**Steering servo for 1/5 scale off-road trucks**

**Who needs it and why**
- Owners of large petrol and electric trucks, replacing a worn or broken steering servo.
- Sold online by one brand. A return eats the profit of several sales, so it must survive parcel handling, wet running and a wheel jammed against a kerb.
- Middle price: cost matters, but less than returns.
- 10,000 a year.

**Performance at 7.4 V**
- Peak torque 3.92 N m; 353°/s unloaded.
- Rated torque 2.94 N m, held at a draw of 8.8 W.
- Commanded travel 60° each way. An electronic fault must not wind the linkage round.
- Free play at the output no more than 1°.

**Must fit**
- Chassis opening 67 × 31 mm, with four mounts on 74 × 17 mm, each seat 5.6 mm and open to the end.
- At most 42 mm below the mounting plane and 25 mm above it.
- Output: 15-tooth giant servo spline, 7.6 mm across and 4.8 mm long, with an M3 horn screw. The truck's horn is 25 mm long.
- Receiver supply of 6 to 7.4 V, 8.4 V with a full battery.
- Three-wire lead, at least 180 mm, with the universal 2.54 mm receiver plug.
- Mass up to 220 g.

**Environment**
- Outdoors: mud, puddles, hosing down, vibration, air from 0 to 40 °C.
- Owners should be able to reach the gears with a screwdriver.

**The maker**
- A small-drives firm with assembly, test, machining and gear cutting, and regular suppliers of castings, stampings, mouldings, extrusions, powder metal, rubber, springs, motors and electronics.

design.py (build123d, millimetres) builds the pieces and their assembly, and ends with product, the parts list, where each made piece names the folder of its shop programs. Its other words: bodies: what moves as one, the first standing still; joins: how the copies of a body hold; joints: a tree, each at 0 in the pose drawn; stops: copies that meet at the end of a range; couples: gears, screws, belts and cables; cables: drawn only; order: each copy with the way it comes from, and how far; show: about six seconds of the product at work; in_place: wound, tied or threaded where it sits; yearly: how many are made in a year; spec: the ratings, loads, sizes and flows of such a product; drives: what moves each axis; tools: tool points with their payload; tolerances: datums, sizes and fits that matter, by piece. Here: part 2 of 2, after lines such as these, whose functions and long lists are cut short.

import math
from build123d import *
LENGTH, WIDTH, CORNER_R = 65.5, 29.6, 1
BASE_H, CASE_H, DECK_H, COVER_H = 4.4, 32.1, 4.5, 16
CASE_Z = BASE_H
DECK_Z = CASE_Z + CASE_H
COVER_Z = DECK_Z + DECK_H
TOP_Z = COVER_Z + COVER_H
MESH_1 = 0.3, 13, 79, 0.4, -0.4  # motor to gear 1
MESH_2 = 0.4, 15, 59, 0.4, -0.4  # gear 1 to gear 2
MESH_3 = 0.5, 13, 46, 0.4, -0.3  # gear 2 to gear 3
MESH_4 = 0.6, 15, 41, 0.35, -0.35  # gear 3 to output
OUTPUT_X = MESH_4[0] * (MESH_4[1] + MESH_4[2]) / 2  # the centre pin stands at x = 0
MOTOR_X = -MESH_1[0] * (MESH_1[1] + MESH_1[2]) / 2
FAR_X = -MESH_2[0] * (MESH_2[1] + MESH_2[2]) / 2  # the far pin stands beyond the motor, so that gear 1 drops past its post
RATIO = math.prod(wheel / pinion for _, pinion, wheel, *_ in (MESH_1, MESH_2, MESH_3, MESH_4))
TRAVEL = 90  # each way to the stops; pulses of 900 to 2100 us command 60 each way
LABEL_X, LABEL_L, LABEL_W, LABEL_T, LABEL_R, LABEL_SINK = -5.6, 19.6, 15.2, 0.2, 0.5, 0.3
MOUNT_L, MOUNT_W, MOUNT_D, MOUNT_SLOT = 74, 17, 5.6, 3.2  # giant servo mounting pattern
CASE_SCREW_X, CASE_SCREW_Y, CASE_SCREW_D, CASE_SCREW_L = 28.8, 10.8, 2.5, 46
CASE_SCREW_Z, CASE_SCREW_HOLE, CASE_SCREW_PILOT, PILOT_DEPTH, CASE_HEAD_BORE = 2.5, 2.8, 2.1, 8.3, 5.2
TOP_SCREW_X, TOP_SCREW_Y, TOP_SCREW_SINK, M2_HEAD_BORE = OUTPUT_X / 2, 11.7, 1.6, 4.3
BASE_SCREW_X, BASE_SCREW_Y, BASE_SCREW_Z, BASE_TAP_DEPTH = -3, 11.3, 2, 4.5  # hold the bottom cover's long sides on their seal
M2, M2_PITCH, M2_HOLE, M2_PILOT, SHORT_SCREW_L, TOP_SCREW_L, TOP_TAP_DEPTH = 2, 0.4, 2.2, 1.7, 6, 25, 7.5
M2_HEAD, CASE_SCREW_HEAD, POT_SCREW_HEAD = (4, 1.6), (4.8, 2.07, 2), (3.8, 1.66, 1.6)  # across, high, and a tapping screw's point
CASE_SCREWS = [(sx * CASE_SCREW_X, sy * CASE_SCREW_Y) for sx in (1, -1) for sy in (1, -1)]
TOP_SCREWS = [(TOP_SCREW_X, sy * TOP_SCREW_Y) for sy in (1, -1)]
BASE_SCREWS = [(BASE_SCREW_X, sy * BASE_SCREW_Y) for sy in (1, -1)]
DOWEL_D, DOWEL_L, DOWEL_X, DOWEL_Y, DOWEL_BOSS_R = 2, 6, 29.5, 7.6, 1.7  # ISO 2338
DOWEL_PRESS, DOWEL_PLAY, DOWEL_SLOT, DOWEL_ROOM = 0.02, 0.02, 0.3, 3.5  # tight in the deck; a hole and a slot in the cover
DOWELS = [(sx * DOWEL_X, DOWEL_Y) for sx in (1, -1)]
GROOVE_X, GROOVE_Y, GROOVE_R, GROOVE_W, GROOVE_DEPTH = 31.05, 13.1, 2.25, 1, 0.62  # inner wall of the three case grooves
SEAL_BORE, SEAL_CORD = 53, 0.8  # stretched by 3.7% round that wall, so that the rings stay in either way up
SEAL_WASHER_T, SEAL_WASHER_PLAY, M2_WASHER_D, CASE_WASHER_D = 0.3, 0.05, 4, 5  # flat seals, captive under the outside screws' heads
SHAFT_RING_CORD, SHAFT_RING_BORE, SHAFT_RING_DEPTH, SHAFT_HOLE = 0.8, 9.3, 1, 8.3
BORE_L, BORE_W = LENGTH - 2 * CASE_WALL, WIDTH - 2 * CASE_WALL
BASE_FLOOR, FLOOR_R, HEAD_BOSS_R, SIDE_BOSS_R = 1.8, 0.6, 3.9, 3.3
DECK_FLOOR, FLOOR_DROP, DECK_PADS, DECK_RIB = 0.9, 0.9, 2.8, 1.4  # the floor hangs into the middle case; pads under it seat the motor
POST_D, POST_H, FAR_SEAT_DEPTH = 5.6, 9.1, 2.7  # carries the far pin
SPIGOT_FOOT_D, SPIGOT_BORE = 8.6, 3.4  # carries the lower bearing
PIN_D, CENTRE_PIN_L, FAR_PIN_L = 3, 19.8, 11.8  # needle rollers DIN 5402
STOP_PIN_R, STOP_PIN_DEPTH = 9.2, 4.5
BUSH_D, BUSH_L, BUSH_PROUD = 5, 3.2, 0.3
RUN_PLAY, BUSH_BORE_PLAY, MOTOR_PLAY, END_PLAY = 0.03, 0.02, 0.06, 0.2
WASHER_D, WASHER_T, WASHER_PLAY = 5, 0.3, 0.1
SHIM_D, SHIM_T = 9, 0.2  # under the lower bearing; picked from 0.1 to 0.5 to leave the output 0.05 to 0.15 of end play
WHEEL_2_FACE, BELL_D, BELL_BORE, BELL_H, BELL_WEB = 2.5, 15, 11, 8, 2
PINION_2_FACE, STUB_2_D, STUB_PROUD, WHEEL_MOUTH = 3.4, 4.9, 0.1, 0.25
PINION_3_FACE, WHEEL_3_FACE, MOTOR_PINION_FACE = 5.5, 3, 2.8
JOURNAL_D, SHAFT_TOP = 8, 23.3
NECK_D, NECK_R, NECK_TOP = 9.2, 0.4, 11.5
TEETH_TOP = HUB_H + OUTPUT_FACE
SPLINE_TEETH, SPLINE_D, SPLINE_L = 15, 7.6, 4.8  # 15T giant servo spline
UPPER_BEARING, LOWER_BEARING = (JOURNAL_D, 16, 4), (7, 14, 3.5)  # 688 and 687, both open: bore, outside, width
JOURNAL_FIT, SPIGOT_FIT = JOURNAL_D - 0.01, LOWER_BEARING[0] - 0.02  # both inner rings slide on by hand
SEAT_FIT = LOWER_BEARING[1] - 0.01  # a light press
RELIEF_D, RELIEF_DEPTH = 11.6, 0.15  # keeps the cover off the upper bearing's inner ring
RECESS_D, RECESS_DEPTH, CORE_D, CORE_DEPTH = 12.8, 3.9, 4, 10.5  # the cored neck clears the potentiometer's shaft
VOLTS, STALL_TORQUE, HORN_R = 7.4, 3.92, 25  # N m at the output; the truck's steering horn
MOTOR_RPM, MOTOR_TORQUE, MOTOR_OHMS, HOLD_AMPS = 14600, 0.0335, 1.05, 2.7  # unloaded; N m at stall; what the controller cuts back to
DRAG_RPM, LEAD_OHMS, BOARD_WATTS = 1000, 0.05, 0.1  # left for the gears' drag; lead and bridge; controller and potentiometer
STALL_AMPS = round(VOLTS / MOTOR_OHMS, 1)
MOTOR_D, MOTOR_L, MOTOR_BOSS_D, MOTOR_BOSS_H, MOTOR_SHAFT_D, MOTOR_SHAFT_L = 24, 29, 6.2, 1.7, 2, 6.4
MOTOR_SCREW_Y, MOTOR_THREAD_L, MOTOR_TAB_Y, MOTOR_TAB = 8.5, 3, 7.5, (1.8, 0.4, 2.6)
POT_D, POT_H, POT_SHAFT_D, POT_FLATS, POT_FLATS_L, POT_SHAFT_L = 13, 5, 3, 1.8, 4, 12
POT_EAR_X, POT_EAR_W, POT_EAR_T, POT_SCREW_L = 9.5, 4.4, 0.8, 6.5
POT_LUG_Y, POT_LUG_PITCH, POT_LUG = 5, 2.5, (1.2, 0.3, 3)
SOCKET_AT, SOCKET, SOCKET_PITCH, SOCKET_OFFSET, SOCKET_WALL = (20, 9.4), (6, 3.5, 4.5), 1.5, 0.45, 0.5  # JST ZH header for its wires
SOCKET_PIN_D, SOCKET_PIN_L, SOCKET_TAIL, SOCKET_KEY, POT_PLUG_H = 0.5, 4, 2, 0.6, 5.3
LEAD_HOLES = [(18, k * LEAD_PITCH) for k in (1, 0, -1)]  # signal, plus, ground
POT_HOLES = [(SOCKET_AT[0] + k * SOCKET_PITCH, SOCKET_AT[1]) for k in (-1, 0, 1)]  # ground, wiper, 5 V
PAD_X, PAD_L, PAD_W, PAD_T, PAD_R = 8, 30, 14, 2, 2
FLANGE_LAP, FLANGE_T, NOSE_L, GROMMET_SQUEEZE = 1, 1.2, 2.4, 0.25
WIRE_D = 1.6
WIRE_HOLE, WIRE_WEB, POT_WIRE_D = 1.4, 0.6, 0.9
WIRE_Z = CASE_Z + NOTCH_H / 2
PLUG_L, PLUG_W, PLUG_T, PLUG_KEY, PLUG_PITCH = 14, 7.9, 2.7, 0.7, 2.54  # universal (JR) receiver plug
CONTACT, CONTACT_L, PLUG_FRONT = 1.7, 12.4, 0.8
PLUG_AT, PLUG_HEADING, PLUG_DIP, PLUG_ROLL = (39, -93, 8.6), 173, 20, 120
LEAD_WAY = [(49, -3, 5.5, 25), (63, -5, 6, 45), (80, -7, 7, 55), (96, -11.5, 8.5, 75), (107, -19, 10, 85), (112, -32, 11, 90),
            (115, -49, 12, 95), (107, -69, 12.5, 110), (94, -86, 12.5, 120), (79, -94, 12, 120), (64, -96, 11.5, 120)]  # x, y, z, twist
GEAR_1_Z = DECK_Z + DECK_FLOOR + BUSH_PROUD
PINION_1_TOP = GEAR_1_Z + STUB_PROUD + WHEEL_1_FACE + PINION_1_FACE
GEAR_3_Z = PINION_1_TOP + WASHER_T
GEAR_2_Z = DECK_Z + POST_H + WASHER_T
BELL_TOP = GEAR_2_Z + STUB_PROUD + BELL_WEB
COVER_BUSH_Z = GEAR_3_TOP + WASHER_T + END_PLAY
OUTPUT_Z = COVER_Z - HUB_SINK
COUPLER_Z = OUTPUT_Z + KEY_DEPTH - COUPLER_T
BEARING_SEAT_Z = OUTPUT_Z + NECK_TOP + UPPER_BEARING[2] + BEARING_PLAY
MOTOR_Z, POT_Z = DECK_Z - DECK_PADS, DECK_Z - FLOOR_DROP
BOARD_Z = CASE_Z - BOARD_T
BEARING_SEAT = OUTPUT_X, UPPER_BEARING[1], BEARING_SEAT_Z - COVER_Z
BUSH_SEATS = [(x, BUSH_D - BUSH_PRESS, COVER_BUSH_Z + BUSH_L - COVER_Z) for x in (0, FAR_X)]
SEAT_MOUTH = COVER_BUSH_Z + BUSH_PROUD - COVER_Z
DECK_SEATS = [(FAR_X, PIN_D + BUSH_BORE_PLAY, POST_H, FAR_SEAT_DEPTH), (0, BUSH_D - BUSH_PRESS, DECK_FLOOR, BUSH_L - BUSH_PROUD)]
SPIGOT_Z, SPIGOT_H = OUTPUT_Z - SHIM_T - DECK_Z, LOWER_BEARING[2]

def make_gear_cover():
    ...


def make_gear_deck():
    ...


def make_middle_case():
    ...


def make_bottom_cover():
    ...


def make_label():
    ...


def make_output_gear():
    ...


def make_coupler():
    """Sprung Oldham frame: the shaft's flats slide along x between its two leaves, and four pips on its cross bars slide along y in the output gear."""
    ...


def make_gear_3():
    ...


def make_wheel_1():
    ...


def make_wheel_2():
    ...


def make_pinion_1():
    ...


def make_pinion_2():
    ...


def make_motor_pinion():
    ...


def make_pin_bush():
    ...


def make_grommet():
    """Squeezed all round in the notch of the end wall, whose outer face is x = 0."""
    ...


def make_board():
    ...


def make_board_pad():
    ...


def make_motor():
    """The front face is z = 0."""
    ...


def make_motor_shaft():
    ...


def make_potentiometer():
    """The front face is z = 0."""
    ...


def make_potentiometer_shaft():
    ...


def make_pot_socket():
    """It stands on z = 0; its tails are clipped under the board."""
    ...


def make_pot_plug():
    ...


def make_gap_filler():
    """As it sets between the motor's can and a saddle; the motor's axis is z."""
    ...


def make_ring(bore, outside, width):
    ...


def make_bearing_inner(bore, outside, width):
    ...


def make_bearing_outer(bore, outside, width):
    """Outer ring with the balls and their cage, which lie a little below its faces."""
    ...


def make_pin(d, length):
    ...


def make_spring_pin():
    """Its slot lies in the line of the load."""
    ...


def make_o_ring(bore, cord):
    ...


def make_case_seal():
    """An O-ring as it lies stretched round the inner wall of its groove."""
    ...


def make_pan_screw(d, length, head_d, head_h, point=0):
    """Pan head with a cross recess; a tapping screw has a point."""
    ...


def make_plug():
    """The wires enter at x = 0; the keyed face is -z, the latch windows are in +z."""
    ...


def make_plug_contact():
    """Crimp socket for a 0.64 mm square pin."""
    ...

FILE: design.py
PLUG = Pos(PLUG_AT) * Rot(Z=PLUG_HEADING) * Rot(Y=PLUG_DIP) * Rot(X=PLUG_ROLL)
CONTACT_X = PLUG_L - PLUG_FRONT - CONTACT_L


def lead_wire(lane):
    """From the board through the grommet to the plug; lane is 1 for signal, 0 for plus, -1 for ground."""
    x, y = LEAD_HOLES[1 - lane]
    way = [((x, y, CASE_Z), (0, 0, 1)), ((x + 5, (y + lane * WIRE_D) / 2, CASE_Z + 5), (1, 0, 0)),
           ((BORE_L / 2 - FLANGE_T + 0.8, lane * WIRE_D, WIRE_Z), (1, 0, 0)), ((LENGTH / 2 + FLANGE_T + NOSE_L, lane * WIRE_D, WIRE_Z), (1, 0, 0))]
    middle = [Vector(LENGTH / 2, 0, WIRE_Z), *(Vector(row[:3]) for row in LEAD_WAY), Vector(PLUG_AT)]
    for before, here, after, row in zip(middle, middle[1:], middle[2:], LEAD_WAY):
        ahead = ((here - before).normalized() + (after - here).normalized()).normalized()
        across = Vector(0, 0, 1).cross(ahead).normalized().rotate(Axis((0, 0, 0), ahead), row[3])
        way.append((here + across * lane * WIRE_D, ahead))
    mouth = Plane(PLUG * Pos(CONTACT_X, lane * PLUG_PITCH, 0))
    way.append((mouth.origin, mouth.x_dir))
    return [["case", list(point), list(direction)] for point, direction in way]


def pot_wire(k):
    """From a lug of the potentiometer to its plug, in a loop that lets the plug reach 25 beyond the open case."""
    x, y = POT_HOLES[k]
    lug_x, lug_z = OUTPUT_X + (k - 1) * POT_LUG_PITCH, POT_Z - POT_H - POT_LUG[2]
    way = [((lug_x, POT_LUG_Y, lug_z), (0, 0, -1)), ((lug_x, POT_LUG_Y - 3.5, lug_z - 3.5), (0, -1, 0)), ((lug_x, 2 - y, lug_z - 3.5), (0, -1, 0)),
           (((lug_x + x) / 2, -1.5 - y, lug_z - 6.8), (0, 0, -1)), ((x, 2 - y, lug_z - 10), (0, 1, 0)), ((x, y - 3.5, lug_z - 10), (0, 1, 0)),
           ((x, y, CASE_Z + SOCKET_WALL + POT_PLUG_H), (0, 0, -1))]
    return [["case", list(point), list(direction)] for point, direction in way]


if __name__ == "__main__":
    bush, washer, case_seal = make_pin_bush(), make_ring(PIN_D + WASHER_PLAY, WASHER_D, WASHER_T), make_case_seal()
    case_screw, case_washer = make_pan_screw(CASE_SCREW_D, CASE_SCREW_L, *CASE_SCREW_HEAD), make_ring(CASE_SCREW_D + SEAL_WASHER_PLAY, CASE_WASHER_D, SEAL_WASHER_T)
    top_screw, m2_washer = make_pan_screw(M2, TOP_SCREW_L, *M2_HEAD), make_ring(M2 + SEAL_WASHER_PLAY, M2_WASHER_D, SEAL_WASHER_T)
    short_screw, dowel, filler, contact = make_pan_screw(M2, SHORT_SCREW_L, *M2_HEAD), make_pin(DOWEL_D, DOWEL_L), make_gap_filler(), make_plug_contact()
    upside_down = Rot(X=180)
    assembly = Compound(children=[
        Location((0, 0, CASE_Z)) * make_middle_case(),  # Middle case-1
        Location((0, 0, DECK_Z)) * make_gear_deck(),  # Gear deck-1
        Location((0, 0, COVER_Z)) * make_gear_cover(),  # Gear cover-1
        Location((0, 0, 0)) * make_bottom_cover(),  # Bottom cover-1
        Location((LABEL_X, 0, TOP_Z - LABEL_SINK)) * make_label(),  # Label-1
        Location((OUTPUT_X, 0, OUTPUT_Z)) * make_output_gear(),  # Output gear-1
        Location((OUTPUT_X + STOP_PIN_R, 0, OUTPUT_Z + TEETH_TOP - STOP_PIN_DEPTH)) * make_spring_pin(),  # Stop pin-1
        Location((OUTPUT_X, 0, COUPLER_Z)) * make_coupler(),  # Coupler-1
        Location((OUTPUT_X, 0, OUTPUT_Z + NECK_TOP)) * make_bearing_inner(*UPPER_BEARING),  # Upper bearing inner ring-1
        Location((OUTPUT_X, 0, OUTPUT_Z + NECK_TOP)) * make_bearing_outer(*UPPER_BEARING),  # Upper bearing outer ring-1
        Location((OUTPUT_X, 0, OUTPUT_Z)) * make_bearing_inner(*LOWER_BEARING),  # Lower bearing inner ring-1
        Location((OUTPUT_X, 0, OUTPUT_Z)) * make_bearing_outer(*LOWER_BEARING),  # Lower bearing outer ring-1
        Location((OUTPUT_X, 0, OUTPUT_Z - SHIM_T)) * make_ring(LOWER_BEARING[0] + WASHER_PLAY, SHIM_D, SHIM_T),  # Bearing shim-1
        Location((0, 0, GEAR_3_Z)) * make_gear_3(),  # Third gear-1
        Location((FAR_X, 0, GEAR_2_Z), 180 / MESH_3[1]) * make_pinion_2(),  # Second pinion-1
        Location((FAR_X, 0, BELL_TOP - BELL_H)) * make_wheel_2(),  # Second wheel-1
        Location((0, 0, GEAR_1_Z)) * make_pinion_1(),  # First pinion-1
        Location((0, 0, GEAR_1_Z + STUB_PROUD)) * make_wheel_1(),  # First wheel-1
        Location((MOTOR_X, 0, MOTOR_Z + MOTOR_SHAFT_L - MOTOR_PINION_FACE)) * make_motor_pinion(),  # Motor pinion-1
        Location((0, 0, GEAR_1_Z - BUSH_L)) * make_pin(PIN_D, CENTRE_PIN_L),  # Centre pin-1
        Location((FAR_X, 0, DECK_Z + POST_H - FAR_SEAT_DEPTH)) * make_pin(PIN_D, FAR_PIN_L),  # Far pin-1
        *[Location((x, y, COVER_Z - DOWEL_L / 2)) * dowel for x, y in DOWELS],  # Dowel
        *[Location((x, 0, z)) * bush for x, z in ((0, GEAR_1_Z - BUSH_L), (0, COVER_BUSH_Z), (FAR_X, COVER_BUSH_Z))],  # Pin bush
        *[Location((x, 0, z)) * washer for x, z in ((FAR_X, GEAR_2_Z - WASHER_T), (0, PINION_1_TOP), (0, COVER_BUSH_Z - WASHER_T), (FAR_X, COVER_BUSH_Z - WASHER_T))],  # Thrust washer
        Location((MOTOR_X, 0, MOTOR_Z)) * make_motor(),  # Motor-1
        Location((MOTOR_X, 0, MOTOR_Z)) * make_motor_shaft(),  # Motor shaft-1
        *[Location((MOTOR_X, y, DECK_Z + DECK_FLOOR)) * short_screw for y in (MOTOR_SCREW_Y, -MOTOR_SCREW_Y)],  # Motor screw
        *[Location((MOTOR_X, 0, MOTOR_Z - MOTOR_L / 2), turn) * filler for turn in (0, 180)],  # Thermal gap filler
        Location((OUTPUT_X, 0, POT_Z)) * make_potentiometer(),  # Potentiometer-1
        Location((OUTPUT_X, 0, POT_Z)) * make_potentiometer_shaft(),  # Potentiometer shaft-1
        Location((OUTPUT_X + POT_EAR_X, 0, POT_Z - POT_H)) * upside_down * make_pan_screw(M2, POT_SCREW_L, *POT_SCREW_HEAD),  # Potentiometer screw-1
        Location((0, 0, BOARD_Z)) * make_board(),  # Control board-1
        Location((*SOCKET_AT, CASE_Z)) * make_pot_socket(),  # Potentiometer socket-1
        Location((*SOCKET_AT, CASE_Z + SOCKET_WALL)) * make_pot_plug(),  # Potentiometer plug-1
        Location((PAD_X, 0, BASE_FLOOR)) * make_board_pad(),  # Board pad-1
        Location((LENGTH / 2, 0, CASE_Z)) * make_grommet(),  # Lead grommet-1
        *[Location((0, 0, z)) * case_seal for z in (CASE_Z - GROOVE_DEPTH + SEAL_CORD / 2, DECK_Z + GROOVE_DEPTH - SEAL_CORD / 2, COVER_Z - GROOVE_DEPTH + SEAL_CORD / 2)],  # Case seal
        Location((OUTPUT_X, 0, BEARING_SEAT_Z + SHAFT_RING_DEPTH - SHAFT_RING_CORD / 2)) * make_o_ring(JOURNAL_D, SHAFT_RING_CORD),  # Shaft O-ring-1
        *[Location((x, y, CASE_SCREW_Z - SEAL_WASHER_T)) * upside_down * case_screw for x, y in CASE_SCREWS],  # Case screw
        *[Location((x, y, CASE_SCREW_Z - SEAL_WASHER_T)) * case_washer for x, y in CASE_SCREWS],  # Case screw washer
        *[Location((x, y, TOP_Z - TOP_SCREW_SINK + SEAL_WASHER_T)) * top_screw for x, y in TOP_SCREWS],  # Top screw
        *[Location((x, y, TOP_Z - TOP_SCREW_SINK)) * m2_washer for x, y in TOP_SCREWS],  # Top screw washer
        *[Location((x, y, BASE_SCREW_Z - SEAL_WASHER_T)) * upside_down * short_screw for x, y in BASE_SCREWS],  # Base screw
        *[Location((x, y, BASE_SCREW_Z - SEAL_WASHER_T)) * m2_washer for x, y in BASE_SCREWS],  # Base screw washer
        PLUG * make_plug(),  # Plug-1
        *[PLUG * Location((CONTACT_X, lane * PLUG_PITCH, 0)) * contact for lane in (1, 0, -1)],  # Plug contact
    ])

UP, DOWN = [0, 0, 1], [0, 0, -1]
MOTOR = f"brushed DC motor 2429, {VOLTS} V, {MOTOR_RPM} rpm, {MOTOR_TORQUE} N m and {STALL_AMPS} A at stall, knurled shaft"
POT = "servo potentiometer 13 mm, 5k linear, 220 deg, flatted 3 mm shaft"
UPPER, LOWER = "ball bearing 688, open, 8 x 16 x 4, static 592 N", "ball bearing 687, open, 7 x 14 x 3.5, static 510 N"
JR_PLUG = "servo plug JR, 3 way, 2.54 mm, with crimp contacts, for DC supply 8.4 V 3 A, 5 A peak, and signal"
M2_WASHER = {"bought": "flat sealing washer 2 x 4 x 0.3, nylon, captive", "material": "PA6", "finish": "black plastic"}


def copies(name, count):
    return [f"{name}-{k + 1}" for k in range(count)]


def put(what, way, travel):
    return {"put": [what] if isinstance(what, str) else what, "from": way, "travel": travel}


product = {
    "name": "Large scale steering servo",
    "yearly": 10000,
    "pieces": {
        "Middle case": {"folder": "middle_case", "material": "aluminium 6063-T6", "finish": "black anodised",
                        "threads": [{"male": False, "d": M2, "pitch": M2_PITCH, "from": [x, y, mouth], "to": [x, y, end]}
                                    for places, mouth, end in ((TOP_SCREWS, CASE_H, CASE_H - TOP_TAP_DEPTH), (BASE_SCREWS, 0, BASE_TAP_DEPTH)) for x, y in places]},
        "Gear deck": {"folder": "gear_deck", "material": "PA6-GF30", "finish": "black plastic"},
        "Gear cover": {"folder": "gear_cover", "material": "PA6-GF30", "finish": "black plastic"},
        "Bottom cover": {"folder": "bottom_cover", "material": "PA6-GF30", "finish": "black plastic"},
        "Label": {"folder": "label", "material": "PET", "finish": "#242426 plastic"},
        "Output gear": {"folder": "output_gear", "material": "case-hardening steel 16MnCr5", "finish": "blackened steel"},
        "Coupler": {"folder": "coupler", "material": "acetal (POM)", "finish": "white plastic"},
        "Third gear": {"folder": "third_gear", "material": "case-hardening steel 16MnCr5", "finish": "blackened steel"},
        "Second pinion": {"folder": "second_pinion", "material": "case-hardening steel 16MnCr5", "finish": "blackened steel"},
        "Second wheel": {"folder": "second_wheel", "material": "brass C360", "finish": "brass"},
        "First pinion": {"folder": "first_pinion", "material": "case-hardening steel 16MnCr5", "finish": "blackened steel"},
        "First wheel": {"folder": "first_wheel", "material": "brass C360", "finish": "brass"},
        "Motor pinion": {"folder": "motor_pinion", "material": "alloy steel 42CrMo4", "finish": "steel"},
        "Pin bush": {"folder": "pin_bush", "material": "brass C360", "finish": "brass"},
        "Control board": {"folder": "control_board", "material": "FR4", "finish": "green"},
        "Board pad": {"folder": "board_pad", "material": "foam", "finish": "dark grey foam"},
        "Lead grommet": {"folder": "lead_grommet", "material": "rubber NBR", "finish": "black rubber"},
        # The motor is wound to order; its armature turns with the shaft, but is weighed with the can
        "Motor": {"bought": MOTOR, "material": "steel", "finish": "zinc steel", "grams": 57,
                  "threads": [{"male": False, "d": M2, "pitch": M2_PITCH, "from": [0, y, 0], "to": [0, y, -MOTOR_THREAD_L]} for y in (MOTOR_SCREW_Y, -MOTOR_SCREW_Y)]},
        "Motor shaft": {"bought": MOTOR, "material": "steel", "finish": "steel", "grams": 0.8},
        "Potentiometer": {"bought": POT, "material": "PBT-GF30", "finish": "#2a4d8f plastic", "grams": 2},
        "Potentiometer shaft": {"bought": POT, "material": "brass", "finish": "brass", "grams": 0.8},
        "Potentiometer socket": {"bought": "board header JST B3B-ZR, 3 way, 1.5 mm, keyed", "material": "PA6", "finish": "white plastic", "grams": 0.1},
        "Potentiometer plug": {"bought": "wire plug JST ZHR-3, 3 way, 1.5 mm, keyed, with crimp contacts", "material": "PA6", "finish": "white plastic", "grams": 0.1},
        "Thermal gap filler": {"bought": "thermally conductive silicone adhesive, 2 W/mK, dispensed, sets soft", "material": "silicone", "finish": "light grey rubber", "grams": 0.12},
        # Balls and cage are part of each outer ring
        "Upper bearing inner ring": {"bought": UPPER, "material": "bearing steel", "finish": "steel", "grams": 0.8},
        "Upper bearing outer ring": {"bought": UPPER, "material": "bearing steel", "finish": "steel", "grams": 2.3},
        "Lower bearing inner ring": {"bought": LOWER, "material": "bearing steel", "finish": "steel", "grams": 0.6},
        "Lower bearing outer ring": {"bought": LOWER, "material": "bearing steel", "finish": "steel", "grams": 1.5},
        "Bearing shim": {"bought": "shim ring 7 x 9 x 0.2", "material": "spring steel", "finish": "steel"},
        "Dowel": {"bought": f"ISO2338 {DOWEL_D}x{DOWEL_L}"},
        "Centre pin": {"bought": "hardened needle roller 3 x 19.8, DIN 5402", "material": "hardened steel", "finish": "steel"},
        "Far pin": {"bought": "hardened needle roller 3 x 11.8, DIN 5402", "material": "hardened steel", "finish": "steel"},
        "Stop pin": {"bought": "slotted spring pin ISO 8752 2.5 x 8, heavy duty, 4.38 kN", "material": "spring steel", "finish": "oiled spring steel", "grams": 0.18},
        "Thrust washer": {"bought": "ptfe washer 3.1 x 5 x 0.3", "material": "PTFE", "finish": "white plastic"},
        "Case seal": {"bought": f"O-ring {SEAL_BORE} x {SEAL_CORD}, NBR 70", "material": "rubber NBR", "finish": "black rubber"},
        "Shaft O-ring": {"bought": "ORING 8x0.8", "material": "rubber NBR"},
        "Case screw washer": {"bought": "flat sealing washer 2.5 x 5 x 0.3, nylon, captive", "material": "PA6", "finish": "black plastic"},
        "Top screw washer": M2_WASHER,
        "Base screw washer": M2_WASHER,
        "Case screw": {"bought": f"TAPPING {CASE_SCREW_D}x{CASE_SCREW_L}", "finish": "blackened steel"},  # a length made to order
        "Top screw": {"bought": "pan head screw M2 x 25, cross recess, DIN 7985, with locking patch", "material": "steel", "finish": "blackened steel",
                      "threads": [{"male": True, "d": M2, "pitch": M2_PITCH, "from": [0, 0, 0], "to": [0, 0, -TOP_SCREW_L]}]},
        "Motor screw": {"bought": "ISO7045 M2x6"},  # set with thread lock
        "Base screw": {"bought": "ISO7045 M2x6", "finish": "blackened steel"},  # set with thread lock
        "Potentiometer screw": {"bought": f"TAPPING {M2}x{POT_SCREW_L}"},
        "Plug": {"bought": JR_PLUG, "material": "PA6", "finish": "#606262 plastic", "grams": 0.3},
        "Plug contact": {"bought": JR_PLUG, "material": "phosphor bronze", "finish": "gold", "grams": 0.1},
    },
    # Gear pins and thrust washers are free to turn, but count with the case; the coupler also slides a little in the output gear
    "bodies": {
        "case": ["Middle case-1"],
        "output": ["Output gear-1", "Stop pin-1", "Coupler-1", "Potentiometer shaft-1", "Upper bearing inner ring-1", "Lower bearing outer ring-1"],
        "gear 3": ["Third gear-1"],
        "gear 2": ["Second pinion-1", "Second wheel-1"],
        "gear 1": ["First pinion-1", "First wheel-1"],
        "rotor": ["Motor shaft-1", "Motor pinion-1"],
    },
    "joins": [
        ["Motor pinion-1", "Motor shaft-1", "press"],
        ["First pinion-1", "First wheel-1", "press"],
        ["Second pinion-1", "Second wheel-1", "press"],
        ["Stop pin-1", "Output gear-1", "press"],
        ["Lower bearing outer ring-1", "Output gear-1", "press"],
        ["Pin bush-1", "Gear deck-1", "press"],
        *[[dowel, "Gear deck-1", "press"] for dowel in copies("Dowel", 2)],
        ["Pin bush-2", "Gear cover-1", "press"],
        ["Pin bush-3", "Gear cover-1", "press"],
        ["Control board-1", "Motor-1", "solder"],
        ["Potentiometer socket-1", "Control board-1", "solder"],
        ["Potentiometer plug-1", "Potentiometer socket-1", "press"],
        *[[filler, "Middle case-1", "glue"] for filler in copies("Thermal gap filler", 2)],
        ["Label-1", "Gear cover-1", "glue"],
    ],
    "joints": [
        {"name": "steering", "type": "hinge", "on": "case", "moves": "output", "at": [OUTPUT_X, 0, OUTPUT_Z], "axis": UP, "range": [-TRAVEL, TRAVEL]},
        {"name": "gear 3", "type": "hinge", "on": "case", "moves": "gear 3", "at": [0, 0, GEAR_3_Z], "axis": UP},
        {"name": "gear 2", "type": "hinge", "on": "case", "moves": "gear 2", "at": [FAR_X, 0, GEAR_2_Z], "axis": UP},
        {"name": "gear 1", "type": "hinge", "on": "case", "moves": "gear 1", "at": [0, 0, GEAR_1_Z], "axis": UP},
        {"name": "rotor", "type": "hinge", "on": "case", "moves": "rotor", "at": [MOTOR_X, 0, MOTOR_Z], "axis": UP},
    ],
    "stops": [{"joint": "steering", "at": end, "between": ["Stop pin-1", "Gear cover-1"]} for end in (-TRAVEL, TRAVEL)],
    "couples": [
        {"follows": "gear 3", "drive": "steering", "ratio": -MESH_4[2] / MESH_4[1], "between": ["Third gear-1", "Output gear-1"]},
        {"follows": "gear 2", "drive": "gear 3", "ratio": -MESH_3[2] / MESH_3[1], "between": ["Second pinion-1", "Third gear-1"]},
        {"follows": "gear 1", "drive": "gear 2", "ratio": -MESH_2[2] / MESH_2[1], "between": ["First pinion-1", "Second wheel-1"]},
        {"follows": "rotor", "drive": "gear 1", "ratio": -MESH_1[2] / MESH_1[1], "between": ["Motor pinion-1", "First wheel-1"]},
    ],
    "drives": [{"joint": "steering", "by": ["Motor-1", "Motor shaft-1"], "rated": 2.94, "peak": STALL_TORQUE, "speed": round(6 * (MOTOR_RPM - DRAG_RPM) / RATIO), "brake": False}],
    # Battery rail: 6 to 8.4 V from the receiver, by the red and brown wires to J1; 4.8 A at stall. Capacitor C1 smooths the chopping.
    # 5 V rail: regulator U2, 15 mA, for the controller U1 and the potentiometer.
    # Motor: bridge Q1 to Q4; its tabs are soldered into the board at M1. Driver U3 holds the upper gates both ways, and the lower ones chop.
    # Motor current: shunt R11, read by the differential amplifier of U1.
    # Potentiometer: three wires with a keyed plug to J2; the wiper goes to an analogue input of U1.
    # Command: the orange wire to the comparator of U1, which takes 3 V pulses and passes them to a timer. There is no brake or stop button.
    # U1 closes the position loop and keeps the bridge's dead time. It holds the motor to 5.7 A, also at 8.4 V and on reversing,
    # and the plug's draw, which is the motor's current times the duty, to 5 A. It cuts the motor back to 2.7 A after 2 s of stall or the same heat, and further once its own sensor reads 75 C. Its firmware is left out
    "cables": [
        *[{"d": WIRE_D, "finish": f"{colour} plastic", "through": lead_wire(lane)} for lane, colour in ((1, "#ff9a3c"), (0, "#ee1515"), (-1, "#4a2a22"))],
        *[{"d": POT_WIRE_D, "finish": f"{colour} plastic", "through": pot_wire(k)} for k, colour in enumerate(("black", "yellow", "red"))],
    ],
    "order": [
        {"group": "gear 1", "steps": [{"put": ["First wheel-1"]}, put("First pinion-1", UP, 5)]},
        {"group": "gear 2", "steps": [{"put": ["Second wheel-1"]}, put("Second pinion-1", UP, 5)]},
        {"group": "motor", "steps": [{"put": ["Motor-1", "Motor shaft-1"]}, put("Motor pinion-1", UP, 5)]},
        {"group": "output", "steps": [
            {"put": ["Output gear-1"]},
            put("Stop pin-1", UP, 20),
            put("Coupler-1", DOWN, 8),
            put(["Lower bearing inner ring-1", "Lower bearing outer ring-1"], DOWN, 5)]},
        {"group": "deck", "steps": [
            {"put": ["Gear deck-1"]},
            put(["Pin bush-1", *copies("Dowel", 2)], UP, 12),
            put("@motor", DOWN, 12),
            put(copies("Motor screw", 2), UP, 24),
            put(["Potentiometer-1", "Potentiometer shaft-1"], DOWN, 20),  # with its wires and their plug
            put("Potentiometer screw-1", DOWN, 30),
            put("Case seal-2", DOWN, 38)]},  # each case seal is greased, and slipped into its groove off a mandrel of the groove's outline
        {"group": "cover", "steps": [
            {"put": ["Gear cover-1"]},
            put(["Pin bush-2", "Pin bush-3", "Shaft O-ring-1"], DOWN, 18)]},
        # The lead comes with its plug crimped on; it is drawn through the grommet and soldered to the board on the bench
        {"group": "board", "steps": [{"put": ["Control board-1"]}, put("Potentiometer socket-1", UP, 8), put("Potentiometer plug-1", UP, 8)]},
        {"group": "base", "steps": [{"put": ["Bottom cover-1"]}, put(["Board pad-1", "Case seal-1"], UP, 6)]},
        {"put": ["Middle case-1"]},
        put("@deck", UP, 38),
        put(["Centre pin-1", "Far pin-1"], UP, 14),
        put("@gear 1", UP, 20),
        put("Bearing shim-1", UP, 10),
        put("@output", UP, 16),
        put("Thrust washer-1", UP, 20),  # teeth, pins, bearings and the shaft ring are greased as they go in; the grease is left out
        put("@gear 2", UP, 25),
        put("Thrust washer-2", UP, 22),
        put("Third gear-1", UP, 22),
        put(["Thrust washer-3", "Thrust washer-4"], UP, 14),
        put(["Upper bearing inner ring-1", "Upper bearing outer ring-1"], UP, 14),
        put("Case seal-3", UP, 25),
        put("@cover", UP, 25),
        put(copies("Top screw washer", 2), UP, 10),
        put(copies("Top screw", 2), UP, 35),
        {"put": copies("Thermal gap filler", 2), "in_place": "poured"},  # injected from the open end
        put("Lead grommet-1", DOWN, 8),
        put("@board", DOWN, 12),  # plugged to the potentiometer just outside the case; the motor's tabs are then soldered from the open side
        put(["Plug-1", *copies("Plug contact", 3)], UP, 20),
        put("@base", DOWN, 8),
        put([*copies("Case screw washer", 4), *copies("Base screw washer", 2)], DOWN, 5),
        put([*copies("Case screw", 4), *copies("Base screw", 2)], DOWN, 49),
        put("Label-1", UP, 8),
    ],
    "show": [
        {"move": {"steering": 60}, "seconds": 1},
        {"move": {"steering": -60}, "seconds": 1.6},
        {"move": {"steering": 25}, "seconds": 1.2},
        {"move": {"steering": -25}, "seconds": 1},
        {"move": {"steering": 0}, "seconds": 0.8},
    ],
    # It carries no mass: its load is the torque and the side force of the horn
    "tools": [{"on": "Output gear-1", "at": [OUTPUT_X, 0, OUTPUT_Z + SHAFT_TOP], "payload_kg": 0}],

    "tolerances": {
        "Gear cover": {"datums": [[MOUNT_L / 2, 0, 0], [*DOWELS[0], 1], [-DOWEL_X, DOWEL_Y + (DOWEL_D + DOWEL_PLAY) / 2, 1]],
                       "features": [*[{"at": [x, 0, SEAT_MOUTH + 1], "d": d, "size": size, "position": 0.04}
                                      for (x, d, _), size in zip((BEARING_SEAT, *BUSH_SEATS), ("H7", "H9", "H9"))],
                                    {"at": [*DOWELS[0], 1], "d": DOWEL_D + DOWEL_PLAY, "size": "H9", "position": 0.04},
                                    {"at": [OUTPUT_X, (RELIEF_D + UPPER_BEARING[1]) / 4, BEARING_SEAT[2]], "place": 0.04}]},
        "Gear deck": {"datums": [[CASE_SCREW_X - 2, -CASE_SCREW_Y, DECK_H], *[[x, y, DECK_H - 1] for x, y in DOWELS]],
                      "features": [{"at": [MOTOR_X, 0, -DECK_PADS / 2], "d": MOTOR_BOSS_D + MOTOR_PLAY, "position": 0.1},
                                   *[{"at": [x, 0, mouth - 1], "d": d, "size": "H9", "position": 0.04} for x, d, mouth, _ in DECK_SEATS],
                                   *[{"at": [x, y, DECK_H - 1], "d": DOWEL_D - DOWEL_PRESS, "size": "H8", "position": 0.04} for x, y in DOWELS],
                                   {"at": [OUTPUT_X, SPIGOT_FIT / 2, SPIGOT_Z + 1], "size": "js8", "position": 0.04},
                                   {"at": [OUTPUT_X, (SPIGOT_FIT + SPIGOT_FOOT_D) / 4, SPIGOT_Z], "place": 0.04}]},
        "Output gear": {"general": "ISO 2768-fH", "features": [{"at": [JOURNAL_FIT / 2, 0, NECK_TOP + 1], "size": "js5", "ra": 0.4},
                                                                {"at": [SEAT_FIT / 2, 0, LOWER_BEARING[2] / 2], "size": "JS6"},
                                                                {"at": [(JOURNAL_FIT + NECK_D) / 4, 0, NECK_TOP], "place": 0.02},
                                                                {"at": [(RECESS_D + SEAT_FIT) / 4, 0, LOWER_BEARING[2]], "place": 0.02}]},
    },
    # Watts: what it draws while it holds the rated torque, with the winding cold
    "spec": {"grams": 210, "volts": VOLTS, "watts": round(HOLD_AMPS ** 2 * (MOTOR_OHMS + LEAD_OHMS) + BOARD_WATTS, 1), "use": "vehicle, outdoor", "mates": [["Output gear-1", "M3"]],
             "loads": [{"joint": "steering", "newton_metres": STALL_TORQUE},
                       {"on": "Output gear-1", "newtons": round(1000 * STALL_TORQUE / HORN_R), "way": [0, 1, 0], "at": [OUTPUT_X, 0, OUTPUT_Z + SHAFT_TOP - SPLINE_L / 2]}]},
}
